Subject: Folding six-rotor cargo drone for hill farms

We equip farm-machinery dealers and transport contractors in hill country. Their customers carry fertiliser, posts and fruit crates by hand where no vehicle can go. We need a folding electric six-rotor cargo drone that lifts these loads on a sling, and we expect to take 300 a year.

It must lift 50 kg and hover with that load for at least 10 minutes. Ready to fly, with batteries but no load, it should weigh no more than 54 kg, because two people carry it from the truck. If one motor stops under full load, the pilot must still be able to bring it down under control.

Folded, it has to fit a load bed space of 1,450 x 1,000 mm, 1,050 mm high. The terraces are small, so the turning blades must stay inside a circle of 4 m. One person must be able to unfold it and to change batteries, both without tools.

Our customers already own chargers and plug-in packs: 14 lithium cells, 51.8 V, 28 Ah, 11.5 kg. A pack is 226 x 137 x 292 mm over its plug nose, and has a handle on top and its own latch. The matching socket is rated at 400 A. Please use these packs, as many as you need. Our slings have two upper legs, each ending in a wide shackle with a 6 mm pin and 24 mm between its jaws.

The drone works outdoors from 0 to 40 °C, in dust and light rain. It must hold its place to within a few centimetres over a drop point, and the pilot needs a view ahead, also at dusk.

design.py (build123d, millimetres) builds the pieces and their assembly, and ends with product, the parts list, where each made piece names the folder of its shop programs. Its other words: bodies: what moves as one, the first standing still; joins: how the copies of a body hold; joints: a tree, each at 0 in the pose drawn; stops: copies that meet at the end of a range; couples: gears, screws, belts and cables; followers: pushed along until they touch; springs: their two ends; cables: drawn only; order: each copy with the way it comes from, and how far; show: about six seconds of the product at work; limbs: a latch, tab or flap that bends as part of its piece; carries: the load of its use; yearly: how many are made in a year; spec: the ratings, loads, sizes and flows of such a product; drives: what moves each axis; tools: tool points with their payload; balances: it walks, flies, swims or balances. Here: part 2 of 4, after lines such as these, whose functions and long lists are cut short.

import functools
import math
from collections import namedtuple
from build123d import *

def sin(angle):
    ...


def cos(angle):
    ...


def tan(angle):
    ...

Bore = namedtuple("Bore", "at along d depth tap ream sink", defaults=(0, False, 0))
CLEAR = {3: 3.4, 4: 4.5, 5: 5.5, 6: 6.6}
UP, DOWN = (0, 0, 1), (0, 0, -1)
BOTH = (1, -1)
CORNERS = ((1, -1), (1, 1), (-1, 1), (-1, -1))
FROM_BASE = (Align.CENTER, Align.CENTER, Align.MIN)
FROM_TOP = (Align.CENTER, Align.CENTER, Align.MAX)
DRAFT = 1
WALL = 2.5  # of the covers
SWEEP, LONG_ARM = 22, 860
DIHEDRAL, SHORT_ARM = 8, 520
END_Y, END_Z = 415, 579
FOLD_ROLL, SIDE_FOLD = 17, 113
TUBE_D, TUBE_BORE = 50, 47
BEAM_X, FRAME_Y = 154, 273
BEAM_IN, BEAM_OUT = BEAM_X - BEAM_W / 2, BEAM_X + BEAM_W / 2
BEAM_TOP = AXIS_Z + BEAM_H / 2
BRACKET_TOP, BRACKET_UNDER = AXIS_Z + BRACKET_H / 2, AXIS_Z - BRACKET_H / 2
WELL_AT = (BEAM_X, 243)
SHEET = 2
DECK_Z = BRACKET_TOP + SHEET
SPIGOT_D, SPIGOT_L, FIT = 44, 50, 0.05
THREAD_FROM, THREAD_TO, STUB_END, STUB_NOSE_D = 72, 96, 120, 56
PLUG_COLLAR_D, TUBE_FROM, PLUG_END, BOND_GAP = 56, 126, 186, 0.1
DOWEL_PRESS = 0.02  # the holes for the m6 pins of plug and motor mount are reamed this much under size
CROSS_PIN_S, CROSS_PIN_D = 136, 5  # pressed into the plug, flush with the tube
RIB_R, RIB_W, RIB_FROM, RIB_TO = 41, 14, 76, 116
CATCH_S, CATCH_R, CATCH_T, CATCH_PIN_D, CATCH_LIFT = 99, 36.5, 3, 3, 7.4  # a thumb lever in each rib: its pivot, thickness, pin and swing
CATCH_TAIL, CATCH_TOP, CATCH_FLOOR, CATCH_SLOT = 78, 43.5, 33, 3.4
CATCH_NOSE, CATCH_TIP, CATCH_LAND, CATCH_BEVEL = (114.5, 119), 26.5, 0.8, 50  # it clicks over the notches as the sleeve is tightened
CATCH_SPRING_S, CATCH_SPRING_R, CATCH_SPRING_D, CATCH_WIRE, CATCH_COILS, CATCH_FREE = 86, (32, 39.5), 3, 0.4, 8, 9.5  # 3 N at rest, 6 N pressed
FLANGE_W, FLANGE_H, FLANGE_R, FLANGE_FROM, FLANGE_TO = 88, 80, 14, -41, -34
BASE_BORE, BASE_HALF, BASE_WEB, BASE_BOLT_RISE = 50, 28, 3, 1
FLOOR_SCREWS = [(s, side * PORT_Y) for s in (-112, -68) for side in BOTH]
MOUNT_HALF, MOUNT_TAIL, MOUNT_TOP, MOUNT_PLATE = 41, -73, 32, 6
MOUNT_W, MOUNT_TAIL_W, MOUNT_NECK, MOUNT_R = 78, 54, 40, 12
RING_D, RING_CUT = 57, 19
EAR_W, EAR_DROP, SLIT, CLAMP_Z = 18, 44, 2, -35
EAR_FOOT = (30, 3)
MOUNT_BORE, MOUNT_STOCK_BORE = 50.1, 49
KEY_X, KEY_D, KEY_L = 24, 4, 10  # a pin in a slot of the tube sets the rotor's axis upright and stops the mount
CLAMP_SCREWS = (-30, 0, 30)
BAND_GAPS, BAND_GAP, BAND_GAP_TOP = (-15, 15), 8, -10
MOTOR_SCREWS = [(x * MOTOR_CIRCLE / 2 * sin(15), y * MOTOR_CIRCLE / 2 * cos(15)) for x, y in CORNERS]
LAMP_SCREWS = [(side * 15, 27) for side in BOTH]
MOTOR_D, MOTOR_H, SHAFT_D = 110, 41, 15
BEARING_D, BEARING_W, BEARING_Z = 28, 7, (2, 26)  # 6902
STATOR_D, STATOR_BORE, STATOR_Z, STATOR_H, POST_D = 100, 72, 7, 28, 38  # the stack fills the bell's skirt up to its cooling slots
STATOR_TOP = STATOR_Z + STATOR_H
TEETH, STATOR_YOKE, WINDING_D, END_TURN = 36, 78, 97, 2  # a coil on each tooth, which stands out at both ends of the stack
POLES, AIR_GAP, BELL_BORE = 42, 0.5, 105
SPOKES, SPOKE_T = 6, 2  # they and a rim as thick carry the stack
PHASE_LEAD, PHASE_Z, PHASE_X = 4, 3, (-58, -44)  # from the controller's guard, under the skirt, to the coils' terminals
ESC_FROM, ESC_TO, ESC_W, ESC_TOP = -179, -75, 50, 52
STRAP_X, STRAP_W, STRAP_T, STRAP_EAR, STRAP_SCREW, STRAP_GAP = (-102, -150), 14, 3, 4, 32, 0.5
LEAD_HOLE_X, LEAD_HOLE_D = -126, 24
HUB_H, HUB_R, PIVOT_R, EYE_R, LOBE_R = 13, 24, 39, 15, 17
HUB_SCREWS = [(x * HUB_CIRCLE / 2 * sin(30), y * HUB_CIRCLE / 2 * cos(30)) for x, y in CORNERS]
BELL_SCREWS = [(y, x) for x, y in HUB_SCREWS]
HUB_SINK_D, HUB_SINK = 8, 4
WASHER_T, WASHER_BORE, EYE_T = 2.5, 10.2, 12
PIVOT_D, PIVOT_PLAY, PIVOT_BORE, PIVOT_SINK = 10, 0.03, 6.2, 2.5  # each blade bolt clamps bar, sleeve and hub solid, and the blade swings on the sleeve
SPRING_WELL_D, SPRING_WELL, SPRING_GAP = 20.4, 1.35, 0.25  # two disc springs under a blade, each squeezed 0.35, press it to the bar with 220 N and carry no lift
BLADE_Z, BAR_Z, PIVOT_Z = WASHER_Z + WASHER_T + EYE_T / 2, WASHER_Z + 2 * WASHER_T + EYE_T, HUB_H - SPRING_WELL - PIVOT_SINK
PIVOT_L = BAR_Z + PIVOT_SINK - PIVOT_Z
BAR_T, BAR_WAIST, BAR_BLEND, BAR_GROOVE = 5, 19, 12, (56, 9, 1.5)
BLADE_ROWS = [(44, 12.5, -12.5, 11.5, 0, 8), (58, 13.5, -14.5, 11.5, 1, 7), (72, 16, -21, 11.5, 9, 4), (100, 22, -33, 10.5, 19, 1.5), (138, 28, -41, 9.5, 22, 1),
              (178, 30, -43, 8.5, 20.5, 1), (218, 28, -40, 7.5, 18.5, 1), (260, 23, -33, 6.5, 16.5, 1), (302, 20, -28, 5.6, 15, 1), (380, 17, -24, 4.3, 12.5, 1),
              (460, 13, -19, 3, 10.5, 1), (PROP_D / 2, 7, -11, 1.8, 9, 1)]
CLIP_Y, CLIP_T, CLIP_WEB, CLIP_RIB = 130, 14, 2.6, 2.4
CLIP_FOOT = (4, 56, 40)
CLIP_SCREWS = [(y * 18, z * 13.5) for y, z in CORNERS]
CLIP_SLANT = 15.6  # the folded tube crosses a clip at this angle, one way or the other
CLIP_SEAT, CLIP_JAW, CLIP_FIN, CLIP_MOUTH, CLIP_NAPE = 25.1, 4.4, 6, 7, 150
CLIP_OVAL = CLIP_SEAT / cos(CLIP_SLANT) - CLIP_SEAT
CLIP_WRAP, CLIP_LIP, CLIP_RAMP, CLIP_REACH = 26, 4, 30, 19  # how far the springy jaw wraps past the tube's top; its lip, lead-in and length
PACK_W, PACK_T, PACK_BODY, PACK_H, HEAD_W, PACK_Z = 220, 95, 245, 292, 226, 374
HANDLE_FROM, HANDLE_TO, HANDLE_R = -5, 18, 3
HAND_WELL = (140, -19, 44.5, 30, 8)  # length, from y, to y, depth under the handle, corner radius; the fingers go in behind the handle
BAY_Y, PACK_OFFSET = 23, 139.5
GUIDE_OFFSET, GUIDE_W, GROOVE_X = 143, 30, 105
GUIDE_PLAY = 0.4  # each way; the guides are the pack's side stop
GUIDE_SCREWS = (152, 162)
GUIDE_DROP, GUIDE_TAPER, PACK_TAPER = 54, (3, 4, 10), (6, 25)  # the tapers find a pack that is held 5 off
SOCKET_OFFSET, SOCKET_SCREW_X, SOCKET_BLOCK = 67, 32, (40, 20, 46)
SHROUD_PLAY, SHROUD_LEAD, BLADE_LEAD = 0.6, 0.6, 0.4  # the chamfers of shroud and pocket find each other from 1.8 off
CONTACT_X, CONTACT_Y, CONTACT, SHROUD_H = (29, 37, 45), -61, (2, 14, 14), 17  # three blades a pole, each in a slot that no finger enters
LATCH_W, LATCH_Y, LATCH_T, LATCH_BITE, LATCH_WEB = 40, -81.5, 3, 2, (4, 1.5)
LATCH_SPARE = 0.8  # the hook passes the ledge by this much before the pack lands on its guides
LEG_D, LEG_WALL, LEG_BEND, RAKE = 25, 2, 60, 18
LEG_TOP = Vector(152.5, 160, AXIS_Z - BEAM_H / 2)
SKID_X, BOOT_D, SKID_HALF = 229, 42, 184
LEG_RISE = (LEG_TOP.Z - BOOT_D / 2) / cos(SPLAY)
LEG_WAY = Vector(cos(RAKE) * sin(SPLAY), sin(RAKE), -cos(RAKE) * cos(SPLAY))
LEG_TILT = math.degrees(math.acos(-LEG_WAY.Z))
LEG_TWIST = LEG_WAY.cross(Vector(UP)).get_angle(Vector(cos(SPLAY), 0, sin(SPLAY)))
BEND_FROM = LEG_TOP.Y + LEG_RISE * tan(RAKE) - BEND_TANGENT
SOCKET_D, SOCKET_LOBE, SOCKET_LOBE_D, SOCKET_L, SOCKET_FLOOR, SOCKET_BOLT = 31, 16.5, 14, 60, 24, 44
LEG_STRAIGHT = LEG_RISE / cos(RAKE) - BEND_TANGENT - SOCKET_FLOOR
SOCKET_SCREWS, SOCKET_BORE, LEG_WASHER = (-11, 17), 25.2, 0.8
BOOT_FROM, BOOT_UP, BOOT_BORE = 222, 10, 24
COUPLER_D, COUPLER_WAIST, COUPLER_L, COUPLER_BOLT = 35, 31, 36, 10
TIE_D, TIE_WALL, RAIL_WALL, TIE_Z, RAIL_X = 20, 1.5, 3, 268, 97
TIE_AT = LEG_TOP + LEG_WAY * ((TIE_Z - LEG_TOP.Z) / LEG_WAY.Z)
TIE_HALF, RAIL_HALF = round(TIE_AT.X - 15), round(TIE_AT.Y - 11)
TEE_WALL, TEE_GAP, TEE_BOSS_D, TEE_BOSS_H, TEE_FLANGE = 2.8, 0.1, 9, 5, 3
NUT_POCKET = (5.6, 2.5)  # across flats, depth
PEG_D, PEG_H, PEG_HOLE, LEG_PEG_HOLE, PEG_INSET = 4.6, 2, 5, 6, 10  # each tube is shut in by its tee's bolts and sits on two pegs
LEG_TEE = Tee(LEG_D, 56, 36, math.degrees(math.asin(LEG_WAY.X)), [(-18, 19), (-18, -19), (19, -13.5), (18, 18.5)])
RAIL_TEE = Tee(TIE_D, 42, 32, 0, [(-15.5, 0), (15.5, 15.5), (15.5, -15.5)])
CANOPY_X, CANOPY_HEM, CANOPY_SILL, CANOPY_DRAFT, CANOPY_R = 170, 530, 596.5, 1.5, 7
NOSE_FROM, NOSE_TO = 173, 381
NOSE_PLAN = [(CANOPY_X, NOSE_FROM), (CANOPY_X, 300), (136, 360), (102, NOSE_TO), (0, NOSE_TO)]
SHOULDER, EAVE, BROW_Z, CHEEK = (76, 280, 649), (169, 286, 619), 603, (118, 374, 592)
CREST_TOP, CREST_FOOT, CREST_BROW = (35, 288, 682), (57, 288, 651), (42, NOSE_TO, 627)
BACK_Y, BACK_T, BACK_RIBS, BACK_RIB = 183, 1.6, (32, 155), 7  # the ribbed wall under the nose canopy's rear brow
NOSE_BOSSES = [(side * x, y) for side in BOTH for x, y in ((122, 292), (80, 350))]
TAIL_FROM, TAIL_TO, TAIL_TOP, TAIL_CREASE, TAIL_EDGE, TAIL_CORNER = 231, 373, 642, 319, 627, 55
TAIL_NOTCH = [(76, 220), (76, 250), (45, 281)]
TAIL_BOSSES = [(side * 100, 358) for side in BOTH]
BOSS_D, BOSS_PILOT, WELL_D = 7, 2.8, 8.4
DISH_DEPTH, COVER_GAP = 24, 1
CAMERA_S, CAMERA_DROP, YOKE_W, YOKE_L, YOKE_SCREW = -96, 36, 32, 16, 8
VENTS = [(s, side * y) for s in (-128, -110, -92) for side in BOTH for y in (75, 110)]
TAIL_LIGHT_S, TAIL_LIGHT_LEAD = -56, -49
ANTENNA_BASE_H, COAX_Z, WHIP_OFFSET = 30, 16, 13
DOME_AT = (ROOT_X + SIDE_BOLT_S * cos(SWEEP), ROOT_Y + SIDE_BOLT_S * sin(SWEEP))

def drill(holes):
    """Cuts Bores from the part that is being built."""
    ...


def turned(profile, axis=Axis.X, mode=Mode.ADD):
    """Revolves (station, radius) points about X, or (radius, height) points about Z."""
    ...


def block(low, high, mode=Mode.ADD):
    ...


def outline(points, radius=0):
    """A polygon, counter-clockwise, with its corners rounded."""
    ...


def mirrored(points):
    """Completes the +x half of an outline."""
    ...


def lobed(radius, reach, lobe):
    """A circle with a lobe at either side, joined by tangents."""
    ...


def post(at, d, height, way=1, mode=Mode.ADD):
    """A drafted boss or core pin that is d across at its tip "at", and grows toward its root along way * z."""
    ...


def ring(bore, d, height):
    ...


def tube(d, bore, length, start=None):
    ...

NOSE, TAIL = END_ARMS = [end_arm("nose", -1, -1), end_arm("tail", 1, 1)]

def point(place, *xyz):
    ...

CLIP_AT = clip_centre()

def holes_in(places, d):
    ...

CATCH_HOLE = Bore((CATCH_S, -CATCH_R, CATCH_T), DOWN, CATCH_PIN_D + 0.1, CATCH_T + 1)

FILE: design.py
def catch_outline():
    """Its belly rests on the slot's floor; pressed, its tail does. The ramp on its nose climbs the plug's collar."""
    (near, far), back = CATCH_NOSE, RIB_R - 0.5
    ramp = STUB_NOSE_D / 2 + 0.2 - CATCH_TIP
    heel = CATCH_R + (CATCH_FLOOR - CATCH_R + (CATCH_S - CATCH_TAIL) * sin(CATCH_LIFT)) / cos(CATCH_LIFT)
    points = [(CATCH_TAIL, heel), (CATCH_TAIL, CATCH_TOP), (CATCH_TAIL + 11, CATCH_TOP), (CATCH_TAIL + 16, back), (near, back), (far, CATCH_R), (far, CATCH_TIP),
              (near + ramp, CATCH_TIP), (near, CATCH_TIP + ramp), (near, CATCH_FLOOR), (CATCH_S + 2, CATCH_FLOOR)]
    with BuildSketch(mode=Mode.PRIVATE) as lever:
        add(outline([(s, -radius) for s, radius in points]))
        fillet(lever.vertices().filter_by_position(Axis.Y, -CATCH_TOP, -back), 1.5)
        with Locations((CATCH_SPRING_S, -CATCH_SPRING_R[1])):
            Rectangle(CATCH_SPRING_D + 0.6, CATCH_TOP - CATCH_FLOOR, align=(Align.CENTER, Align.MIN), mode=Mode.SUBTRACT)
    return lever.sketch


def make_lock_catch():
    """The flat flank of its nose stops the sleeve from unscrewing."""
    rise = CATCH_T - CATCH_LAND
    with BuildPart() as catch:
        extrude(catch_outline(), amount=CATCH_T, dir=UP)
        bevel = outline([(-CATCH_TIP, CATCH_LAND), (-CATCH_TIP, CATCH_T), (-CATCH_TIP - rise / tan(CATCH_BEVEL), CATCH_T)])
        extrude(Plane.YZ.offset(CATCH_S) * bevel, amount=STUB_END - CATCH_S, mode=Mode.SUBTRACT)
        drill([CATCH_HOLE])
    return catch.part


def make_catch_spring():
    return ring(CATCH_SPRING_D - 2 * CATCH_WIRE, CATCH_SPRING_D, CATCH_SPRING_R[1] - CATCH_SPRING_R[0])


def arm_tube(length, roll):
    with BuildPart() as arm:
        add(tube(TUBE_D, TUBE_BORE, length + MOUNT_HALF - TUBE_FROM, TUBE_FROM))
        drill([Bore((length + LEAD_HOLE_X, 0, 0), UP, LEAD_HOLE_D, TUBE_D)])
        with BuildSketch():
            SlotCenterPoint((length + MOUNT_HALF, 0), (length + KEY_X, 0), KEY_D + FIT)
        extrude(amount=TUBE_D, mode=Mode.SUBTRACT)
        with Locations(Pos(CROSS_PIN_S, 0, 0) * Rot(roll, 0, 0)):
            Cylinder((CROSS_PIN_D + BOND_GAP) / 2, TUBE_D + 2, mode=Mode.SUBTRACT)
    return arm.part


def make_left_tube():
    return arm_tube(LONG_ARM, FOLD_ROLL)


def make_right_tube():
    return arm_tube(LONG_ARM, -FOLD_ROLL)


def make_short_tube():
    return arm_tube(SHORT_ARM, 90)


# ================================================================ motor pod


def mount_section():
    with BuildSketch(mode=Mode.PRIVATE) as section:
        Circle(RING_D / 2)
        with Locations((0, MOUNT_TOP - MOUNT_PLATE / 2)):
            Rectangle(MOUNT_W, MOUNT_PLATE)
        with Locations((0, MOUNT_TOP / 2)):
            Rectangle(MOUNT_NECK, MOUNT_TOP)
        with Locations((0, -EAR_DROP / 2)):
            Rectangle(EAR_W, EAR_DROP)
        with Locations((0, EAR_FOOT[1] / 2 - EAR_DROP)):
            RectangleRounded(*EAR_FOOT, 1)
        Circle(MOUNT_STOCK_BORE / 2, mode=Mode.SUBTRACT)
    return section.sketch


def mount_plan():
    half = [(MOUNT_HALF + 20, MOUNT_W / 2 + 1), (-28, MOUNT_W / 2 + 1), (-MOUNT_HALF - 6, MOUNT_TAIL_W / 2), (MOUNT_TAIL - 20, MOUNT_TAIL_W / 2)]
    return outline(half + [(x, -y) for x, y in half[::-1]], MOUNT_R)


MOUNT_INSIDE = [(MOUNT_TAIL, MOUNT_BORE / 2 + 0.6), (-MOUNT_HALF, MOUNT_BORE / 2 + 0.6), (0.6 - MOUNT_HALF, MOUNT_BORE / 2), (MOUNT_HALF, MOUNT_BORE / 2)]
PLATE_HOLES = [Bore((x, y, MOUNT_TOP), DOWN, CLEAR[4], MOUNT_PLATE + 1) for x, y in MOTOR_SCREWS] + [Bore((KEY_X, 0, MOUNT_TOP), DOWN, KEY_D - DOWEL_PRESS, KEY_L - 2, ream=True)]
MOUNT_HOLES = [Bore((x, EAR_W / 2, CLAMP_Z), (0, -1, 0), CLEAR[4], EAR_W / 2 - 0.8) for x in CLAMP_SCREWS]
MOUNT_HOLES += [Bore((x, -EAR_W / 2, CLAMP_Z), (0, 1, 0), 4, EAR_W / 2 - 0.4, EAR_W / 2 - 0.4) for x in CLAMP_SCREWS]
MOUNT_HOLES += [Bore((MOUNT_HALF, y, z), (-1, 0, 0), 3, 11, 9) for y, z in LAMP_SCREWS]


def make_motor_mount():
    """A slit ring in three bands under the motor's plate."""
    with BuildPart() as mount:
        extrude(Plane.YZ.offset(MOUNT_TAIL) * mount_section(), amount=MOUNT_HALF - MOUNT_TAIL)
        turned([(MOUNT_TAIL, 0), *MOUNT_INSIDE, (MOUNT_HALF, 0)], mode=Mode.SUBTRACT)
        block((MOUNT_TAIL, -MOUNT_W, -EAR_DROP), (-MOUNT_HALF, MOUNT_W, RING_CUT), Mode.SUBTRACT)
        extrude(mount_plan(), amount=EAR_DROP + 1, both=True, mode=Mode.INTERSECT)
        block((-MOUNT_HALF, -SLIT / 2, -EAR_DROP), (MOUNT_HALF, SLIT / 2, 0), Mode.SUBTRACT)
        for x in BAND_GAPS:
            block((x - BAND_GAP / 2, -MOUNT_W, -EAR_DROP), (x + BAND_GAP / 2, MOUNT_W, BAND_GAP_TOP), Mode.SUBTRACT)
        drill(PLATE_HOLES + MOUNT_HOLES)
    return mount.part


def make_motor_base():
    low, high = BEARING_Z
    rim = STATOR_BORE / 2 - SPOKE_T
    with BuildPart() as base:
        turned([(BEARING_D / 2, 0), (42, 0), (42, 1), (52, 3), (52, 5), (42, 3), (STATOR_YOKE / 2, 3), (STATOR_YOKE / 2, STATOR_Z), (STATOR_BORE / 2, STATOR_Z),
                (STATOR_BORE / 2, STATOR_TOP), (rim, STATOR_TOP), (rim, STATOR_Z), (31, STATOR_Z), (31, 4), (POST_D / 2, 4), (POST_D / 2, high + BEARING_W),
                (BEARING_D / 2, high + BEARING_W), (BEARING_D / 2, high), (12.5, high), (12.5, low + BEARING_W), (BEARING_D / 2, low + BEARING_W)], Axis.Z)
        with BuildSketch():
            with PolarLocations(25.5, SPOKES):
                Rectangle(18, SPOKE_T)
        extrude(amount=high + BEARING_W)
        with PolarLocations(25, SPOKES, 180 / SPOKES):
            Cylinder(5, 2 * STATOR_Z, mode=Mode.SUBTRACT)  # drains
            Box(20, 4, 3, align=(Align.MIN, Align.CENTER, Align.CENTER), mode=Mode.SUBTRACT)
        with PolarLocations(48, 12, 15):
            Box(5, 14, 30, mode=Mode.SUBTRACT)  # air inlets
        block((-MOTOR_D / 2, -20, 0), (-STATOR_YOKE / 2 - 0.5, 20, STATOR_Z), Mode.SUBTRACT)  # way for the phase leads
        drill([Bore((x, y, 0), UP, 4, STATOR_Z + 1) for x, y in MOTOR_SCREWS])
    return base.part


def make_motor_stator():
    """The bell draws air in through the base, up between the coils and out of its slots."""
    inner = STATOR_YOKE / 2 + 0.5
    with BuildPart() as stator:
        with BuildSketch(Plane.XY.offset(STATOR_Z)):
            Circle(STATOR_D / 2)
            Circle(STATOR_BORE / 2, mode=Mode.SUBTRACT)
        extrude(amount=STATOR_H)
        with BuildSketch(Plane.XY.offset(STATOR_Z - END_TURN)):
            Circle(WINDING_D / 2)
            Circle(inner, mode=Mode.SUBTRACT)
        extrude(amount=STATOR_H + 2 * END_TURN)
        with PolarLocations(STATOR_D / 2, TEETH):
            Box(STATOR_D - STATOR_YOKE, 1, MOTOR_H, align=FROM_BASE, mode=Mode.SUBTRACT)  # between the coils
        block((PHASE_X[1], -10, PHASE_Z - PHASE_LEAD / 2), (-inner - 0.5, 10, STATOR_Z - END_TURN))  # terminals
    return stator.part


def make_motor_bell():
    top = BEARING_Z[1] + BEARING_W
    with BuildPart() as bell:
        turned([(0, 0.3), (SHAFT_D / 2, 0.3), (SHAFT_D / 2, 1), (7.15, 1), (7.15, 2), (SHAFT_D / 2, 2), (SHAFT_D / 2, top), (9.5, top), (9.5, top + 1), (21, top + 1), (24, 39),
                (BELL_BORE / 2, 38), (BELL_BORE / 2, STATOR_Z), (MOTOR_D / 2, STATOR_Z), (MOTOR_D / 2, 38.5), (53.5, 40), (28, MOTOR_H), (SHAFT_D / 2, MOTOR_H),
                (SHAFT_D / 2, MOTOR_H + 3.5), (7, MOTOR_H + 4), (0, MOTOR_H + 4)], Axis.Z)
        with Locations((0, 0, STATOR_TOP + 1.5)):
            with PolarLocations(54, 18):
                Box(6, 12, 2.4, mode=Mode.SUBTRACT)  # cooling slots
        drill([Bore((x, y, MOTOR_H), DOWN, 4, 8) for x, y in BELL_SCREWS])
    return bell.part


def make_motor_magnets():
    with BuildPart() as magnets:
        with BuildSketch(Plane.XY.offset(STATOR_Z)):
            Circle(BELL_BORE / 2)
            Circle(STATOR_D / 2 + AIR_GAP, mode=Mode.SUBTRACT)
            with PolarLocations(STATOR_D / 2 + AIR_GAP, POLES):
                Rectangle(3, 1.4, mode=Mode.SUBTRACT)  # between the poles
        extrude(amount=STATOR_H)
    return magnets.part


def make_bearing_outer():
    return ring(19.6, BEARING_D, BEARING_W)


def make_bearing_inner():
    return ring(SHAFT_D, 19.2, BEARING_W)


def make_motor_circlip():
    return ring(14.3, 18.6, 1)


def make_speed_controller():
    with BuildPart() as case:
        with BuildSketch(Plane.YZ.offset(ESC_FROM)):
            with Locations((0, (16 + ESC_TOP) / 2)):
                RectangleRounded(ESC_W, ESC_TOP - 16, 5)
        extrude(amount=ESC_TO - ESC_FROM)
        chamfer(case.edges().group_by(Axis.X)[0], 3)
        block((ESC_TO, -20, MOUNT_TOP + 1), (PHASE_X[0], 20, MOUNT_TOP + 11))  # guard over the phase leads
        block((ESC_TO - 16, -22, ESC_TOP), (ESC_TO - 11, 22, ESC_TOP + 2))
        block((ESC_TO - 46, -19, ESC_TOP), (ESC_TO - 20, 19, ESC_TOP + 3))
        for k in range(7):
            block((ESC_FROM + 5, 6 * k - 19.2, ESC_TOP), (ESC_FROM + 55, 6 * k - 16.8, ESC_TOP + 6))  # fins
        with BuildSketch(Plane.XY.offset(STRAP_GAP)):
            with Locations([(x, 0) for x in STRAP_X]):
                RectangleRounded(STRAP_W, 2 * STRAP_SCREW + 8, 5)
        extrude(amount=22)
        with Locations(Plane.YZ):
            Cylinder(TUBE_D / 2, -2 * ESC_FROM + 2, mode=Mode.SUBTRACT)
        drill([Bore((x, side * STRAP_SCREW, STRAP_GAP), UP, 3, 10) for x in STRAP_X for side in BOTH])
    return case.part


def make_controller_strap():
    with BuildPart() as strap:
        with Locations(Plane.YZ):
            Cylinder(TUBE_D / 2 + STRAP_T, STRAP_W + 2)
        block((-STRAP_W, -TUBE_D, -STRAP_GAP - STRAP_EAR), (STRAP_W, TUBE_D, 0))
        with BuildSketch(Plane.XY.offset(-STRAP_GAP)):
            RectangleRounded(STRAP_W, 2 * STRAP_SCREW + 9, 5)
        extrude(amount=-TUBE_D, taper=DRAFT, mode=Mode.INTERSECT)
        with Locations(Plane.YZ):
            Cylinder(TUBE_D / 2, 2 * STRAP_W, mode=Mode.SUBTRACT)
        drill([Bore((0, side * STRAP_SCREW, 0), DOWN, CLEAR[3], 6) for side in BOTH])
    return strap.part


def make_arm_lamp():
    with BuildPart() as lamp:
        turned([(-12, 0), (-12, 22.4), (-11, 23.4), (0, 23.4), (0, 26), (8, 26), (10, 23), (24, 22), (26, 20), (26, 0)])
        with BuildSketch(Plane.YZ):
            add(outline(mirrored([(4, -33), (22, 0), (20, 31)]), 4))
        extrude(amount=3)
        block((3, -3, -EAR_DROP + 3), (10, 3, -23))  # tab
        drill([Bore((3, y, z), (-1, 0, 0), CLEAR[3], 3) for y, z in LAMP_SCREWS])
    return lamp.part


def make_lamp_lens():
    with BuildPart() as lens:
        turned([(26, 0), (26, 19), (32, 18), (35, 13), (35, 9), (33.5, 8), (33.5, 0)])
    return lens.part


PIVOT_SPOTS = [(side * PIVOT_R, 0) for side in BOTH]


def hub_outline():
    return lobed(HUB_R, PIVOT_R, LOBE_R)


def make_propeller_hub():
    with BuildPart() as hub:
        extrude(hub_outline(), amount=HUB_H)
        drill([Bore((0, 0, 0), UP, SHAFT_D + FIT, HUB_H)] + [Bore((x, y, HUB_H), DOWN, SPRING_WELL_D, SPRING_WELL) for x, y in PIVOT_SPOTS])
        with Locations([(x, y, HUB_H) for x, y in PIVOT_SPOTS]):
            CounterBoreHole(6 / 2, PIVOT_D / 2, HUB_H - PIVOT_Z)
        with Locations([(x, y, HUB_H) for x, y in HUB_SCREWS]):
            CounterBoreHole(CLEAR[4] / 2, HUB_SINK_D / 2, HUB_SINK)
    return hub.part


def bar_outline():
    with BuildSketch(mode=Mode.PRIVATE) as bone:
        Rectangle(2 * PIVOT_R, BAR_WAIST)
        with Locations(PIVOT_SPOTS):
            Circle(LOBE_R)
        fillet(bone.vertices().filter_by_position(Axis.X, -PIVOT_R, PIVOT_R).filter_by(lambda corner: abs(corner.Y) > 1), BAR_BLEND)
    return bone.sketch

def make_propeller_bar():
    length, width, depth = BAR_GROOVE
    with BuildPart() as bar:
        extrude(bar_outline(), amount=BAR_T)
        drill([Bore((x, y, 0), UP, d, deep) for x, y in PIVOT_SPOTS for d, deep in ((PIVOT_BORE, BAR_T), (PIVOT_D, PIVOT_SINK))])
        with BuildSketch(Plane.XY.offset(BAR_T)):
            SlotOverall(length, width)
        extrude(amount=-depth, mode=Mode.SUBTRACT)
    return bar.part


PIVOT_OUTSIDE = [(z, (PIVOT_D - PIVOT_PLAY) / 2 - inset) for z, inset in ((PIVOT_L, 0.3), (PIVOT_L - 0.3, 0), (0.3, 0), (0, 0.3))]


def make_pivot_sleeve():
    with BuildPart() as sleeve:
        turned([(radius, z) for z, radius in PIVOT_OUTSIDE] + [(PIVOT_BORE / 2, 0), (PIVOT_BORE / 2, PIVOT_L)], Axis.Z)
    return sleeve.part


def make_blade_washer():
    return ring(WASHER_BORE, 2 * EYE_R, WASHER_T)


def blade_stations(count=26):
    """The blade's rows at stations that close up toward the root, on curves that never overshoot the rows."""
    rates = [[(v - u) / (b[0] - a[0]) for u, v in zip(a, b)] for a, b in zip(BLADE_ROWS, BLADE_ROWS[1:])]
    slopes = [rates[0], *([2 * p * q / (p + q) if p * q > 0 else 0 for p, q in zip(a, b)] for a, b in zip(rates, rates[1:])), rates[-1]]
    for i in range(count):
        share = i / (count - 1)
        r = BLADE_ROWS[0][0] + (BLADE_ROWS[-1][0] - BLADE_ROWS[0][0]) * share * (1 + share) / 2
        k = max(j for j in range(len(rates)) if BLADE_ROWS[j][0] <= r)
        h = BLADE_ROWS[k + 1][0] - BLADE_ROWS[k][0]
        t = (r - BLADE_ROWS[k][0]) / h
        yield [(1 + 2 * t) * (1 - t) ** 2 * a + t * (1 - t) ** 2 * h * p + t * t * (3 - 2 * t) * b + t * t * (t - 1) * h * q
               for a, b, p, q in zip(BLADE_ROWS[k], BLADE_ROWS[k + 1], slopes[k], slopes[k + 1])]


def aerofoil(row, face):
    """Points from the leading to the trailing edge, on the back (face 1), the mean line (0) or the pressure side (-1)."""
    radius, lead, trail, thick, pitch, edge = row
    outboard = min((radius - BLADE_ROWS[0][0]) / 60, 1)
    for u in (0, 0.04, 0.12, 0.25, 0.42, 0.6, 0.8, 0.93, 1):
        y = lead + (trail - lead) * u
        fullness = outboard * 2.6 * math.sqrt(u) * (1 - u) + (1 - outboard) * 2 * math.sqrt(u * (1 - u))
        camber = 0.14 * outboard * (lead - trail) * u * (1 - u)
        yield (radius - PIVOT_R, y, y * tan(pitch) + camber + face * (edge + (thick - edge) * fullness) / 2)


def make_ccw_blade():
    """At 3550 rpm it pulls 4.4 kN on the steel bush that is moulded into its eye, and its neck carries 52 MPa."""
    sections = []
    for row in blade_stations():
        back, front = list(aerofoil(row, 1)), list(aerofoil(row, -1))
        sections.append(Face(Wire([Edge.make_spline(back), Edge.make_line(back[-1], front[-1]), Edge.make_spline(front[::-1]), Edge.make_line(front[0], back[0])])))
    with BuildPart() as part:
        loft(sections)
        Cylinder(EYE_R, EYE_T)
        Cylinder((PIVOT_D + PIVOT_PLAY) / 2, EYE_T, mode=Mode.SUBTRACT)
    return part.part


def make_cw_blade():
    with BuildPart() as part:
        add(make_ccw_blade())
        mirror(about=Plane.XZ, mode=Mode.REPLACE)
    return part.part


# ================================================================ parking clip and pack guide: ribbed both sides of a web in z = 0


def truss_pockets(cells, rib, web, half, spare=None):
    """Sinks a pocket into each cell from both sides, half a rib inside its edges."""
    for corners in cells:
        with BuildSketch(mode=Mode.PRIVATE) as pocket:
            add(outline(corners))
            if spare:
                add(spare, mode=Mode.SUBTRACT)
            offset(amount=-rib / 2 - 0.8)
            offset(amount=0.8)
        cutter = extrude(Pos(0, 0, web / 2) * pocket.sketch, amount=half, dir=UP, taper=-DRAFT, mode=Mode.PRIVATE)
        add([cutter, cutter.mirror(Plane.XY)], mode=Mode.SUBTRACT)


def clip_jaws(grow, reach=CLIP_REACH):
    """The C round a parked tube, grown outward, about its own centre with the mouth toward +x. The tube slides in on the straight jaw and lifts the other by its lip."""
    on_seat = lambda angle, end: ((CLIP_SEAT + grow) * cos(angle), (CLIP_SEAT + grow) * sin(angle) + end * CLIP_OVAL)
    lip, shelf = on_seat(90 - CLIP_WRAP, 1), on_seat(270, -1)
    with BuildSketch(mode=Mode.PRIVATE) as jaws:
        with BuildLine():
            ThreePointArc(lip, on_seat(120, 1), on_seat(180, 1))
            Line(on_seat(180, 1), on_seat(180, -1))
            ThreePointArc(on_seat(180, -1), on_seat(225, -1), shelf)
            Polyline(shelf, (lip[0], shelf[1]), (reach, shelf[1] - (reach - lip[0]) * tan(CLIP_RAMP / 2)), (reach, lip[1] + (reach - lip[0]) * tan(CLIP_RAMP)), lip)
        make_face()
        fillet(jaws.vertices().filter_by_position(Axis.X, 1, reach - 1), CLIP_LIP)
    return jaws.sketch


CLIP_FRAME = Pos(*CLIP_AT) * Rot(0, 0, CLIP_MOUTH)
CLIP_HOLES = [Bore((0, y, z), (1, 0, 0), CLEAR[4], CLIP_FOOT[0] + 0.5) for y, z in CLIP_SCREWS]


def make_parking_clip():
    """x out from the beam, y toward the folded arm. The mouth widens from its middle to both sides, so that one half lies flat on the slanting tube."""
    foot_t, foot_h, foot_w = CLIP_FOOT
    low, high = Vector(2, 1 - foot_h / 2), Vector(2, foot_h / 2 - 1)
    chin, nape = (point(CLIP_FRAME, (CLIP_SEAT + CLIP_JAW - 1) * cos(a), (CLIP_SEAT + CLIP_JAW - 1) * sin(a)) for a in (270, CLIP_NAPE))
    inward = lambda a, b: (b - a).normalized().cross(Vector(DOWN)) * CLIP_RIB / 2
    start, top = Vector(foot_t - CLIP_RIB / 2, low.Y + 2.5), Vector(foot_t - CLIP_RIB / 2, high.Y - 1.5)
    under = [start + (chin + inward(low, chin) - start) * share for share in (0, 0.18, 0.36, 0.54, 0.72, 1)]
    over = [top + (nape - inward(high, nape) - top) * share for share in (0, 0.25, 0.5, 0.75, 1)]
    cells = [(under[k], under[k + 1], over[k]) for k in range(4)] + [(over[k], under[k + 1], over[k + 1]) for k in range(3)]
    cells += [(over[3], under[4], Vector(*CLIP_AT), over[4]), (under[4], under[5], Vector(*CLIP_AT))]
    with BuildPart() as clip:
        extrude(outline([(p.X, p.Y) for p in (low, chin, Vector(*CLIP_AT), nape, high)]), amount=CLIP_T / 2, both=True, taper=DRAFT)
        truss_pockets([[(p.X, p.Y) for p in cell] for cell in cells], CLIP_RIB, CLIP_WEB, CLIP_T / 2, CLIP_FRAME * clip_jaws(CLIP_JAW - CLIP_RIB / 2))
        extrude(CLIP_FRAME * clip_jaws(CLIP_JAW), amount=CLIP_T / 2, both=True, taper=DRAFT)
        rim = CLIP_SEAT + CLIP_OVAL + CLIP_JAW + CLIP_FIN
        with BuildSketch(mode=Mode.PRIVATE) as fin:
            SlotCenterPoint((rim, 0), (0, 0), 2 * rim)
            split(bisect_by=Plane.YZ.offset(CLIP_REACH - 0.5), keep=Keep.BOTTOM)
            fillet(fin.vertices().group_by(Axis.X)[-1], CLIP_FIN)
        extrude(CLIP_FRAME * fin.sketch, amount=CLIP_WEB / 2, both=True)
        mouth = extrude(CLIP_FRAME * clip_jaws(0, CLIP_REACH + 3), amount=CLIP_T / 2 + 1, dir=UP, taper=-CLIP_SLANT, mode=Mode.PRIVATE)
        add([mouth, mouth.mirror(Plane.XY)], mode=Mode.SUBTRACT)
        with BuildSketch():
            Rectangle(2 * foot_t + 0.2, foot_h)
        extrude(amount=foot_w / 2, both=True, taper=DRAFT * 0.6)
        split(bisect_by=Plane.YZ)
        drill(CLIP_HOLES)
    return clip.part


GUIDE_FACE, GUIDE_TOP, GUIDE_FOOT = GROOVE_X + GUIDE_PLAY, PACK_Z + PACK_BODY, 4
GUIDE_HOLES = [Bore((x, GUIDE_FOOT, 0), (0, -1, 0), CLEAR[4], GUIDE_FOOT + 1) for x in GUIDE_SCREWS]


def pack_guide_blank():
    """x from the aircraft's middle, y up from the beam's top. The pack's groove runs on it, and the pack's head rests on its tapered top."""
    top, face, (across, along, slope) = GUIDE_TOP - BEAM_TOP, GUIDE_FACE, GUIDE_TAPER
    profile = [(face, top - slope), (face + across, top), (face + 14, top), (BEAM_IN + 3, 9), (BEAM_IN + 3, GUIDE_FOOT), (BEAM_OUT, GUIDE_FOOT), (BEAM_OUT, 0), (BEAM_IN, 0),
               (BEAM_IN, -24), (BEAM_IN - 4, -24), (face + 5, -13), (face + 3, -15), (face + 3, -GUIDE_DROP), (face, -GUIDE_DROP)]
    with BuildPart() as guide:
        extrude(outline(profile), amount=GUIDE_W / 2, both=True, taper=DRAFT * 0.6)
        near, far = face + 1.5, BEAM_IN - 1.5
        truss_pockets([[(near, top - slope), (near + across - 0.4, top - 1.5), (face + 13.4, top - 1.5), (far + 3, 8.2), (far + 3, 1.5), (near, 1.5)],
                       [(near, 1.5), (far, 1.5), (far, -22.5), (far - 2.2, -22.5), (near, -10)]], 2.6, CLIP_WEB, GUIDE_W / 2)
        for side in BOTH:
            split(bisect_by=Plane((0, top - slope, side * GUIDE_W / 2), z_dir=(0, -along, -side * slope)))
    return guide.part


def make_pack_guide():
    with BuildPart() as guide:
        add(pack_guide_blank())
        drill(GUIDE_HOLES)
    return guide.part


def pack_nose(inset=0):
    half = [(72 - inset, -PACK_T / 2 + 8), (62 - inset, -PACK_T / 2 - 16), (42 - inset, -PACK_T / 2 - 42 + inset)]
    return outline(mirrored(half), 3)


SOCKET_AT, SOCKET_H = SOCKET_OFFSET - PACK_OFFSET, PACK_Z + PACK_BODY - BEAM_TOP - SHEET - 0.5
CONTACTS = [(side * x, CONTACT_Y) for side in BOTH for x in CONTACT_X]
CONTACT_PITCH = CONTACT_X[1] - CONTACT_X[0]
NOSE_TOP, LEDGE_T = PACK_H - 9, 6.5
LEDGE_Y, HOOK_Z = LATCH_Y + LATCH_T + 0.1, PACK_BODY - 0.5 - LEDGE_T - LATCH_SPARE
LATCH_ROOT, KEY_TO = (0, LATCH_Y - LATCH_WEB[0] / 2, NOSE_TOP - 5), LATCH_Y + 22


def shroud(grow):
    """The block round the blades of each pole, and the slots that they stand in."""
    with BuildSketch(mode=Mode.PRIVATE) as walls:
        with Locations([(side * CONTACT_X[1], CONTACT_Y) for side in BOTH]):
            Rectangle(len(CONTACT_X) * CONTACT_PITCH + 1.6 + 2 * grow, CONTACT[1] + 8 + 2 * grow)
        with Locations(CONTACTS):
            Rectangle(CONTACT_PITCH - 1.6 - 2 * grow, CONTACT[1] + 4.8 - 2 * grow, mode=Mode.SUBTRACT)
    return walls.sketch


def pack_latch():
    """Pressing the key swings the hook from under the socket's ledge."""
    (length, thick), back, tip = LATCH_WEB, LATCH_Y + LATCH_T, LEDGE_Y + LATCH_BITE
    low, high = LATCH_ROOT[2] - thick / 2, LATCH_ROOT[2] + thick / 2
    return outline([(LATCH_Y, HOOK_Z - 6), (back - 0.5, HOOK_Z - 6), (tip, HOOK_Z - 1), (tip, HOOK_Z), (back, HOOK_Z), (back, NOSE_TOP - 2), (KEY_TO, NOSE_TOP - 2), (KEY_TO, NOSE_TOP + 1),
                    (LATCH_Y, NOSE_TOP + 1), (LATCH_Y, high), (LATCH_Y - length, high), (LATCH_Y - length, low), (LATCH_Y, low)])


def plug_edges(pack, opening):
    """The edges that an opening leaves in the underside of the plug nose."""
    middles = [edge.center() + Vector(0, 0, PACK_BODY) for edge in opening.edges()]
    return pack.edges().filter_by(lambda edge: any((edge.center() - middle).length < 0.01 for middle in middles))


def make_battery_pack():
    """Its plug nose points toward -y."""
    (foot, taper), (well_l, well_from, well_to, well_depth, well_r) = PACK_TAPER, HAND_WELL
    with BuildPart() as pack:
        with BuildSketch(Plane.XY.offset(foot)) as case:
            RectangleRounded(PACK_W, PACK_T, 8)
            with Locations([(side * PACK_W / 2, GUIDE_OFFSET - PACK_OFFSET) for side in BOTH]):
                Rectangle(PACK_W - 2 * GROOVE_X, GUIDE_W + 2 * GUIDE_PLAY, mode=Mode.SUBTRACT)
        extrude(amount=PACK_BODY - foot)
        extrude(case.sketch, amount=-foot, taper=taper)
        with Locations([(side * PACK_W / 2, y, 0) for side in BOTH for y in (-30, -20, 31)]):
            Box(3, 4, PACK_BODY, align=FROM_BASE, mode=Mode.SUBTRACT)
        with BuildSketch():
            with GridLocations(40, 42, 5, 2):
                RectangleRounded(33, 34, 4)
        extrude(amount=5, mode=Mode.SUBTRACT)  # ribs of the foot
        with BuildSketch(Plane.XY.offset(PACK_BODY)):
            RectangleRounded(HEAD_W, PACK_T, 10)
        extrude(amount=PACK_H - PACK_BODY)
        chamfer(pack.edges().group_by(Axis.Z)[-1], 9)
        with BuildSketch(Plane.XY.offset(PACK_BODY + 4)) as bumpers:
            with Locations([(x * (HEAD_W / 2 - 11), y * (PACK_T / 2 - 9)) for x, y in CORNERS]):
                RectangleRounded(24, 21, 7)
        extrude(amount=NOSE_TOP - PACK_BODY - 4)
        extrude(bumpers.sketch.moved(Pos(0, 0, NOSE_TOP - PACK_BODY - 4)), amount=8, taper=25)
        with Locations([(side * x, -PACK_T / 2, PACK_BODY + 4) for side in BOTH for x in (76, 83)]):
            Box(3, 3, NOSE_TOP - PACK_BODY - 8, align=FROM_BASE)  # ribs beside the nose
        extrude(Plane.XY.offset(PACK_BODY) * pack_nose(), amount=26)
        extrude(Plane.XY.offset(PACK_BODY + 26) * pack_nose(), amount=12, taper=12)
        block((-80, HANDLE_TO, NOSE_TOP), (80, PACK_T, PACK_H), Mode.SUBTRACT)
        block((-84, -PACK_T, NOSE_TOP), (84, HANDLE_FROM, PACK_H), Mode.SUBTRACT)
        with BuildSketch(Plane.XY.offset(NOSE_TOP)):
            with Locations((0, (well_from + well_to) / 2)):
                RectangleRounded(well_l, well_to - well_from, well_r)
        extrude(amount=-well_depth, mode=Mode.SUBTRACT)
        with BuildSketch(Plane.YZ):
            with Locations(((HANDLE_FROM + HANDLE_TO) / 2, (NOSE_TOP + PACK_H) / 2)):
                Rectangle(HANDLE_TO - HANDLE_FROM + 2, PACK_H - NOSE_TOP + 2)
                RectangleRounded(HANDLE_TO - HANDLE_FROM, PACK_H - NOSE_TOP, HANDLE_R, mode=Mode.SUBTRACT)
        extrude(amount=well_l / 2 - well_r, both=True, mode=Mode.SUBTRACT)  # the handle's rounded edges
        drill([Bore((x * (HEAD_W / 2 - 6), y * (PACK_T / 2 - 7), PACK_H), DOWN, 5.5, 14) for x, y in CORNERS])  # wells of the lid's screws
        with BuildSketch(Plane.XY.offset(NOSE_TOP)):
            with Locations((0, -69)):
                RectangleRounded(74, 35, 4)  # frame of the release key
            with Locations((27, -28)):
                Circle(7)  # power button
        extrude(amount=2)
        block((-31, LATCH_Y - LATCH_WEB[0] / 2, NOSE_TOP - 3), (31, KEY_TO + 3, PACK_H), Mode.SUBTRACT)
        block((-LATCH_W / 2 - 1, LATCH_Y - LATCH_WEB[0], PACK_BODY), (LATCH_W / 2 + 1, KEY_TO + 2, NOSE_TOP + 2), Mode.SUBTRACT)
        extrude(Plane.YZ * pack_latch(), amount=LATCH_W / 2, both=True)
        extrude(Plane.XY.offset(PACK_BODY) * shroud(SHROUD_PLAY), amount=SHROUD_H, mode=Mode.SUBTRACT)
        chamfer(plug_edges(pack, shroud(SHROUD_PLAY)), SHROUD_LEAD)
        with BuildSketch(mode=Mode.PRIVATE) as slots:
            with Locations(CONTACTS):
                Rectangle(CONTACT[0], CONTACT[1] + 0.4)
        extrude(Plane.XY.offset(PACK_BODY) * slots.sketch, amount=CONTACT[2] + 1, mode=Mode.SUBTRACT)
        chamfer(plug_edges(pack, slots.sketch), BLADE_LEAD)
    return pack.part


def make_pack_socket():
    """In the pack's coordinates, but standing on z = 0."""
    back = -PACK_T / 2 - 1.5
    with BuildPart() as socket:
        extrude(pack_nose(3), amount=SOCKET_H)
        block((-PACK_W, back, 0), (PACK_W, 0, SOCKET_H), Mode.SUBTRACT)
        extrude(Plane.XY.offset(SOCKET_H) * shroud(0), amount=SHROUD_H)
        chamfer(socket.edges().group_by(Axis.Z)[-1], SHROUD_LEAD)
        ledge, recess = SOCKET_H - LEDGE_T, LEDGE_Y + LATCH_BITE + 1
        channel = [(-PACK_T * 2, 7), (recess, 7), (recess, ledge), (LEDGE_Y, ledge), (LEDGE_Y, SOCKET_H - 1), (LEDGE_Y + 1, SOCKET_H), (-PACK_T * 2, SOCKET_H)]
        extrude(Plane.YZ * outline(channel), amount=LATCH_W / 2 + 6, both=True, mode=Mode.SUBTRACT)
        with Locations((0, SOCKET_AT, 0)):
            Box(*SOCKET_BLOCK, align=FROM_TOP)  # terminals
        drill([Bore((side * SOCKET_SCREW_X, SOCKET_AT, 0), UP, 4, 10) for side in BOTH])
    return socket.part


def make_socket_contact():
    with BuildPart() as contact:
        Box(*CONTACT, align=FROM_BASE)
        chamfer(contact.edges().group_by(Axis.Z)[-1], 0.6)
    return contact.part


# ================================================================ landing gear


def leg_path(start, straight):
    """x along the skid, y up in the plane of one side."""
    with BuildLine(mode=Mode.PRIVATE) as path:
        Line((start, 0), (BEND_FROM, 0))
        bend = CenterArc((BEND_FROM, LEG_BEND), LEG_BEND, -90, 90 + RAKE)
        PolarLine(bend @ 1, straight, 90 + RAKE)
    return path.wire()


def bent(start, straight, d, bore):
    path = leg_path(start, straight)
    with BuildSketch(Plane.YZ.offset(start)) as section:
        Circle(d / 2)
        Circle(bore / 2, mode=Mode.SUBTRACT)
    sweep(section.sketch, path)


LEG_UP = Vector(-sin(RAKE), cos(RAKE))
LEG_BOLT = Vector(LEG_TOP.Y, LEG_RISE) - LEG_UP * SOCKET_BOLT
LEG_HOLES = [Bore((SKID_HALF + COUPLER_BOLT, 0, LEG_D / 2), DOWN, CLEAR[4], LEG_D + 1)]
LEG_HOLES += [Bore(LEG_BOLT + out * LEG_D / 2, -out, CLEAR[4], LEG_D + 1) for side in BOTH for out in [Vector(UP).rotate(Axis((0, 0, 0), LEG_UP), side * LEG_TWIST)]]
LEG_OUT = Vector(cos(RAKE), sin(RAKE))
LEG_HOLES += [Bore(Vector(LEG_TOP.Y, LEG_RISE) - LEG_UP * (TIE_AT - LEG_TOP).length + LEG_OUT * LEG_D / 2, -LEG_OUT, LEG_PEG_HOLE, LEG_D + 1)]


def make_leg():
    """Two holes at the top let one leg serve all four corners."""
    with BuildPart() as leg:
        bent(SKID_HALF, LEG_STRAIGHT, LEG_D, LEG_D - 2 * LEG_WALL)
        drill(LEG_HOLES)
    return leg.part


def make_corner_sleeve():
    with BuildPart() as sleeve:
        bent(BOOT_FROM, BOOT_UP, BOOT_D, BOOT_BORE)
    return sleeve.part


SKID_HOLES = [Bore((side * (SKID_HALF - COUPLER_BOLT), 0, LEG_D / 2), DOWN, CLEAR[4], LEG_D + 1) for side in BOTH]


def make_skid():
    with BuildPart() as skid:
        add(tube(LEG_D, LEG_D - 2 * LEG_WALL, 2 * SKID_HALF))
        drill(SKID_HOLES)
    return skid.part


COUPLER_BORE = LEG_D + 0.3
COUPLER_OUTSIDE = [(COUPLER_L / 2, COUPLER_D / 2 - 1), (COUPLER_L / 2 - 1, COUPLER_D / 2), (1 - COUPLER_L / 2, COUPLER_D / 2), (-COUPLER_L / 2, COUPLER_D / 2 - 1)]
COUPLER_GROOVE = [(-4, COUPLER_D / 2), (-4, COUPLER_WAIST / 2), (4, COUPLER_WAIST / 2), (4, COUPLER_D / 2)]
COUPLER_INSIDE = [(COUPLER_L / 2, COUPLER_BORE / 2 + 0.5), (COUPLER_L / 2 - 0.5, COUPLER_BORE / 2), (0.5 - COUPLER_L / 2, COUPLER_BORE / 2), (-COUPLER_L / 2, COUPLER_BORE / 2 + 0.5)]
COUPLER_HOLES = [Bore((side * COUPLER_BOLT, 0, COUPLER_D / 2), DOWN, CLEAR[4], COUPLER_D + 1) for side in BOTH]


def make_skid_coupler():
    with BuildPart() as coupler:
        turned(COUPLER_OUTSIDE + COUPLER_INSIDE[::-1])
        turned(COUPLER_GROOVE, mode=Mode.SUBTRACT)
        drill(COUPLER_HOLES)
    return coupler.part


def across_tie(x, out, d):
    return Bore(Vector(x, 0, 0) + Vector(out) * TIE_D / 2, -Vector(out), d, TIE_D + 1)


TIE_HOLES = [across_tie(side * x, out, PEG_HOLE) for side in BOTH
             for x, out in ((RAIL_X, UP), (TIE_AT.X - LEG_TEE.branch + PEG_INSET, Vector(1, 0, 0).cross(LEG_WAY).normalized()))]
RAIL_HOLES = [across_tie(side * (TIE_AT.Y - RAIL_TEE.branch + PEG_INSET), UP, PEG_HOLE) for side in BOTH]
RAIL_HOLES += [across_tie(0, (0, 1, 0), CLEAR[6])]  # for the pin of the sling's shackle, which keeps the load centred


def make_cross_tie():
    with BuildPart() as tie:
        add(tube(TIE_D, TIE_D - 2 * TIE_WALL, 2 * TIE_HALF))
        drill(TIE_HOLES)
    return tie.part


def make_cargo_rail():
    with BuildPart() as rail:
        add(tube(TIE_D, TIE_D - 2 * RAIL_WALL, 2 * RAIL_HALF))
        drill(RAIL_HOLES)
    return rail.part


def socket_section():
    return lobed(SOCKET_D / 2, SOCKET_LOBE, SOCKET_LOBE_D / 2)


SOCKET_TOP = Plane((0, 0, 0), x_dir=(cos(LEG_TILT), 0, -sin(LEG_TILT)), z_dir=(sin(LEG_TILT), 0, cos(LEG_TILT)))
SOCKET_HOLES = [Bore(tuple(SOCKET_TOP.x_dir * reach), tuple(-SOCKET_TOP.z_dir), 5, 14, 11.5) for reach in SOCKET_SCREWS]
SOCKET_HOLES += [Bore((0, SOCKET_D / 2, -SOCKET_BOLT), (0, -1, 0), CLEAR[4], SOCKET_D + 1)]


def make_leg_socket():
    """z up the leg; its top is sawn off level with the beam."""
    with BuildPart() as socket:
        extrude(Plane.XY.offset(-SOCKET_L) * socket_section(), amount=SOCKET_L + SOCKET_D)
        split(bisect_by=SOCKET_TOP, keep=Keep.BOTTOM)
        drill([Bore((0, 0, -SOCKET_L), UP, SOCKET_BORE, SOCKET_L - SOCKET_FLOOR)] + SOCKET_HOLES)
        with Locations((0, 0, -SOCKET_L)):
            Cone(SOCKET_BORE / 2 + 0.6, LEG_D / 2, 0.6 + (SOCKET_BORE - LEG_D) / 2, align=FROM_BASE, mode=Mode.SUBTRACT)
    return socket.part


TEE_SEAT = TEE_GAP + TEE_BOSS_H


def tee_pins(tee, side):
    with BuildPart(mode=Mode.PRIVATE) as pins:
        for x, y in tee.screws:
            post((x, y, side * TEE_SEAT), CLEAR[3], TEE_SEAT, -side)
    return pins.part


def tee_half(tee, side):
    """Half of a split clamp: the through tube runs along y, the branch toward +x. The screws' heads lie on the +z half, the nuts in the other."""
    branch, parting = Plane((0, 0, 0), z_dir=(cos(tee.angle), sin(tee.angle), 0)), Plane((0, 0, side * TEE_GAP), z_dir=(0, 0, side))
    lean, (flats, pocket) = -side * tan(DRAFT), NUT_POCKET
    boss = TEE_SEAT + pocket * (side < 0)
    with BuildPart() as half:
        with Locations(Plane.XZ):
            Cylinder(tee.d / 2 + TEE_WALL, tee.length)
        with Locations(branch):
            Cylinder(TIE_D / 2 + TEE_WALL, tee.branch, align=FROM_BASE)
        for end, reach in ((Vector(0, 1), tee.length / 2), (Vector(0, -1), tee.length / 2), (branch.z_dir, tee.branch)):
            split(bisect_by=Plane(end * reach, z_dir=-end + Vector(0, 0, lean)))
        with BuildSketch():
            add(outline(tee.screws))
            offset(amount=TEE_BOSS_D / 2 + 0.5)
        extrude(amount=side * (TEE_GAP + TEE_FLANGE), taper=DRAFT)
        for x, y in tee.screws:
            post((x, y, side * boss), TEE_BOSS_D, boss, -side)
        split(bisect_by=parting)
        with Locations(Plane.XZ):
            Cylinder(tee.d / 2, tee.length + 2, mode=Mode.SUBTRACT)
        with Locations(branch):
            Cylinder(TIE_D / 2, tee.branch + 1, align=FROM_BASE, mode=Mode.SUBTRACT)
        for reach, d in ((0, tee.d), (tee.branch - PEG_INSET, TIE_D)):
            post(branch.z_dir * reach + Vector(0, 0, side * (d / 2 - PEG_H)), PEG_D, PEG_H + 1, side)
        if side < 0:
            with BuildSketch(Plane.XY.offset(-boss)):
                with Locations(tee.screws):
                    RegularPolygon(flats / 2, 6, major_radius=False)
            extrude(amount=pocket, taper=DRAFT, mode=Mode.SUBTRACT)
        add(tee_pins(tee, side), mode=Mode.SUBTRACT)
    return half.part


def make_leg_tee_cap():
    return tee_half(LEG_TEE, 1)


def make_leg_tee_saddle():
    return tee_half(LEG_TEE, -1)


def make_rail_tee_cap():
    return tee_half(RAIL_TEE, 1)


def make_rail_tee_saddle():
    return tee_half(RAIL_TEE, -1)


# ================================================================ canopies and lower covers


def facet(a, b, c):
    """The plane through three points, looking up."""
    normal = (Vector(b) - Vector(a)).cross(Vector(c) - Vector(a))
    return Plane(a, z_dir=normal if normal.Z > 0 else -normal)


def ridge(a, b, along):
    return facet(a, b, Vector(a) + Vector(along))


def walls(plan, z, lean):
    """Planes that stand on the edges of an outline, leaning in by an angle."""
    for a, b in zip(plan, plan[1:]):
        out = Vector(b[1] - a[1], a[0] - b[0]).normalized()
        yield Plane((*a, z), z_dir=out * cos(lean) + Vector(0, 0, sin(lean)))


def faceted(facets, low, high, inset):
    """What lies under the facets and their mirror images, with all edges rounded; inset makes it that much smaller."""
    with BuildPart(mode=Mode.PRIVATE) as body:
        block(low, high)
        for plane in facets:
            for side in BOTH if abs(plane.z_dir.X) > 1e-6 else (1,):
                at, out = plane.offset(-CANOPY_R).origin, plane.z_dir
                split(bisect_by=Plane((side * at.X, at.Y, at.Z), z_dir=(side * out.X, out.Y, out.Z)), keep=Keep.BOTTOM)
        offset(amount=CANOPY_R - inset, kind=Kind.ARC)
    return body.part


@functools.cache
def nose_body(inset):
    across, along = (1, 0, 0), (0, 1, 0)
    sides = list(walls(NOSE_PLAN, CANOPY_HEM, CANOPY_DRAFT))
    roof = [Plane.XY.offset(SHOULDER[2]), ridge(SHOULDER, EAVE, along), ridge(SHOULDER, (0, NOSE_TO, BROW_Z), across), facet(SHOULDER, EAVE, CHEEK)]
    crest = [Plane.XY.offset(CREST_TOP[2]), ridge(CREST_TOP, CREST_FOOT, along), ridge(CREST_TOP, CREST_BROW, across), facet(CREST_TOP, CREST_FOOT, CREST_BROW),
             Plane(CREST_FOOT, z_dir=(1, 0, tan(3))), sides[-1]]
    with BuildPart(mode=Mode.PRIVATE) as body:
        add(faceted(sides + roof, (-200, NOSE_FROM - 20, CANOPY_HEM - 20), (200, 400, 700), inset))
        add(faceted(crest, (-80, NOSE_FROM - 20, CANOPY_HEM + 40), (80, 400, 700), inset))
        split(bisect_by=Plane((0, NOSE_FROM - inset, CANOPY_SILL), z_dir=(0, 1, -tan(DRAFT))))
    return body.part


@functools.cache
def tail_body(inset):
    foot = CANOPY_HEM - 20
    grow = 20 * tan(CANOPY_DRAFT) - CANOPY_R
    with BuildPart(mode=Mode.PRIVATE) as body:
        with BuildSketch(Plane.XY.offset(foot)) as plan:
            add(outline(mirrored([(CANOPY_X + grow, TAIL_FROM - grow - 2), (CANOPY_X + grow, TAIL_TO + grow)])))
            fillet(plan.vertices().group_by(Axis.Y)[-1], TAIL_CORNER + grow)
        extrude(amount=TAIL_TOP - CANOPY_R - foot, taper=CANOPY_DRAFT)
        split(bisect_by=ridge((0, TAIL_CREASE, TAIL_TOP), (0, TAIL_TO, TAIL_EDGE), (1, 0, 0)).offset(-CANOPY_R), keep=Keep.BOTTOM)
        offset(amount=CANOPY_R - inset, kind=Kind.ARC)
        with BuildSketch(Plane.XY.offset(foot - 10)):
            add(outline(mirrored(TAIL_NOTCH), 5))
            offset(amount=inset - 1.5)
        extrude(amount=TAIL_TOP - foot + 20, taper=-DRAFT, mode=Mode.SUBTRACT)
    return body.part


def canopy_openings():
    """What is left away under a canopy's edge: all over the frame, all below the lower cover, and room for the root flange."""
    with BuildPart(mode=Mode.PRIVATE) as openings:
        hem = point(TAIL.root, 0, 0, -BASE_HALF - 3)
        rises = hem.Y - (hem.Z - CANOPY_HEM) / tan(DIHEDRAL)
        side = [(150, 480), (150, CANOPY_SILL), (FRAME_Y + 1, CANOPY_SILL), (FRAME_Y + 2.5, CANOPY_HEM), (rises, CANOPY_HEM), (hem.Y, hem.Z), (hem.Y, 480)]
        extrude(Plane.YZ * outline(side), amount=200, both=True)
        top = point(TAIL.root, FLANGE_TO, 0, FLANGE_H / 2).Z + 0.8
        extrude(Plane.XZ.offset(-362) * outline(mirrored([(FLANGE_W / 2 + 3, 490), (FLANGE_W / 2 + 0.6, top)]), FLANGE_R - 2), amount=-40)
    return openings.part


def canopy_bosses(body, places, depths):
    with BuildPart(mode=Mode.PRIVATE) as bosses:
        for x, y in places:
            post((x, y, DECK_Z), BOSS_D, 60)
        add(body(WALL / 2), mode=Mode.INTERSECT)
        for (x, y), depth in zip(places, depths):
            post((x, y, DECK_Z + depth), BOSS_PILOT - 2 * depth * tan(DRAFT * 0.6), depth, -1, Mode.SUBTRACT)
    return bosses.part


def back_wall():
    with BuildPart(mode=Mode.PRIVATE) as wall:
        with BuildSketch(Plane.XY.offset(CANOPY_SILL)):
            with Locations((0, BACK_Y)):
                Rectangle(2 * CANOPY_X, BACK_T, align=(Align.CENTER, Align.MIN))
            with Locations([(side * x, BACK_Y) for x in BACK_RIBS for side in BOTH]):
                Rectangle(BACK_T, BACK_RIB, align=(Align.CENTER, Align.MAX))
        extrude(amount=CREST_TOP[2] - CANOPY_SILL, taper=-DRAFT * 0.6)
        add(nose_body(WALL / 2), mode=Mode.INTERSECT)
    return wall.part


def make_nose_canopy():
    with BuildPart() as canopy:
        add(nose_body(0))
        add(nose_body(WALL), mode=Mode.SUBTRACT)
        add(canopy_openings(), mode=Mode.SUBTRACT)
        slot = [(DOME_AT[1] + y, z) for y, z in mirrored([(3, CANOPY_SILL - 1), (2.2, BRACKET_TOP + COAX_Z + 2)])]
        for side in BOTH:
            extrude(Plane.YZ.offset(side * BEAM_OUT) * outline(slot), amount=6, both=True, mode=Mode.SUBTRACT)  # for the antenna's lead
        add(canopy_bosses(nose_body, NOSE_BOSSES, (30, 15) * 2))
        add(back_wall())
    return canopy.part


def tail_wells():
    with BuildPart(mode=Mode.PRIVATE) as wells:
        for side in BOTH:
            post((side * WELL_AT[0], WELL_AT[1], BRACKET_TOP + WALL), WELL_D, 60)
            with Locations((side * WELL_AT[0], WELL_AT[1], BRACKET_TOP)):
                Cylinder(CLEAR[4] / 2, WALL, align=FROM_BASE)
    return wells.part

def make_tail_canopy():
    with BuildPart() as canopy:
        add(tail_body(0))
        add(tail_body(WALL), mode=Mode.SUBTRACT)
        add(canopy_openings(), mode=Mode.SUBTRACT)
        block((-BEAM_IN, TAIL_FROM, CANOPY_HEM), (BEAM_IN, TAIL_NOTCH[-1][1] + 4 * WALL, CANOPY_SILL), Mode.SUBTRACT)  # the pack's notch ends above the deck
        add(canopy_bosses(tail_body, TAIL_BOSSES, (28, 28)))
        for side in BOTH:
            post((side * WELL_AT[0], WELL_AT[1], BRACKET_TOP), WELL_D + 3.6, TAIL_TOP - BRACKET_TOP - WALL / 2)
        add(tail_wells(), mode=Mode.SUBTRACT)
    return canopy.part


def station(y):
    """How far along an end arm the lower cover's top face has that y."""
    return (y - END_Y - BASE_HALF * sin(DIHEDRAL)) / cos(DIHEDRAL)


COVER_FROM, COVER_INSET = station(FRAME_Y + COVER_GAP), WALL + COVER_GAP + 0.4
YOKE_SCREWS = [(CAMERA_S, side * YOKE_SCREW) for side in BOTH]
CAMERA_LEAD = (CAMERA_S - 30, 0)


@functools.cache
def dish_body(inset):
    """Upside down: z from the rim down to the floor, y along the arm."""
    plan = [(0, COVER_FROM), (CANOPY_X - COVER_INSET, COVER_FROM)] + [(x - COVER_INSET * (x > 0), station(y - COVER_INSET * (y > 300))) for x, y in NOSE_PLAN[1:]]
    slopes = [plane for k, lean in enumerate((20, 58, 52, 42, 30)) for plane in walls(plan[k:k + 2], 0, lean)]
    return faceted(slopes + [Plane.XY.offset(DISH_DEPTH)], (-220, -200, -12), (220, 0, 40), inset)


def dish_wells():
    with BuildPart(mode=Mode.PRIVATE) as wells:
        for s, x in FLOOR_SCREWS:
            post((x, s, WALL), WELL_D, DISH_DEPTH)
        drill_points = [(FLOOR_SCREWS, CLEAR[4], 0), (YOKE_SCREWS, CLEAR[3], DISH_DEPTH - WALL), ([CAMERA_LEAD], 8, DISH_DEPTH - WALL)]
        for places, d, z in drill_points:
            with Locations([(x, s, z) for s, x in places]):
                Cylinder(d / 2, WALL + 0.5, align=FROM_BASE)
    return wells.part


def make_nose_dish():
    with BuildPart() as dish:
        add(dish_body(0))
        add(dish_body(WALL), mode=Mode.SUBTRACT)
        split(bisect_by=Plane.XY)
        for s, x in FLOOR_SCREWS:
            post((x, s, 0), WELL_D + 3.6, DISH_DEPTH - WALL / 2)
        add(dish_wells(), mode=Mode.SUBTRACT)
    return dish.part


def make_tail_floor():
    with BuildPart() as floor:
        with BuildSketch() as plan:
            add(outline([(s, side * (CANOPY_X - COVER_INSET)) for s, side in ((COVER_FROM, 1), (COVER_FROM, -1), (station(TAIL_TO - COVER_INSET), -1), (station(TAIL_TO - COVER_INSET), 1))]))
            fillet(plan.vertices().group_by(Axis.X)[-1], TAIL_CORNER - COVER_INSET)
            fillet(plan.vertices().group_by(Axis.X)[0], 2)
            holes_in(FLOOR_SCREWS, CLEAR[4])
            holes_in([(TAIL_LIGHT_S, TAIL_LIGHT_LEAD)], 6)
            with Locations(VENTS):
                SlotOverall(22, 4, rotation=90, mode=Mode.SUBTRACT)
        extrude(amount=WALL)
    return floor.part


def make_camera_yoke():
    """z down from the dish."""
    with BuildPart() as yoke:
        with BuildSketch(Plane.XZ) as section:
            add(outline(mirrored([(YOKE_W / 2 + SHEET, 0), (YOKE_W / 2 + SHEET, CAMERA_DROP + YOKE_L), (YOKE_W / 2, CAMERA_DROP + YOKE_L), (YOKE_W / 2, SHEET)])))
            fillet(section.vertices().group_by(Axis.Y)[1], SHEET)
            fillet(section.vertices().group_by(Axis.Y)[0], 2 * SHEET)
        extrude(amount=YOKE_L / 2, both=True)
        with BuildSketch(Plane.YZ):
            SlotOverall(2 * CAMERA_DROP + YOKE_L, YOKE_L + 0.02, rotation=90)
        extrude(amount=YOKE_W, both=True, mode=Mode.INTERSECT)
        drill([Bore((-YOKE_W, 0, CAMERA_DROP), (1, 0, 0), CLEAR[3], 2 * YOKE_W)] + [Bore((x, 0, 0), UP, CLEAR[3], SHEET) for _, x in YOKE_SCREWS])
    return yoke.part
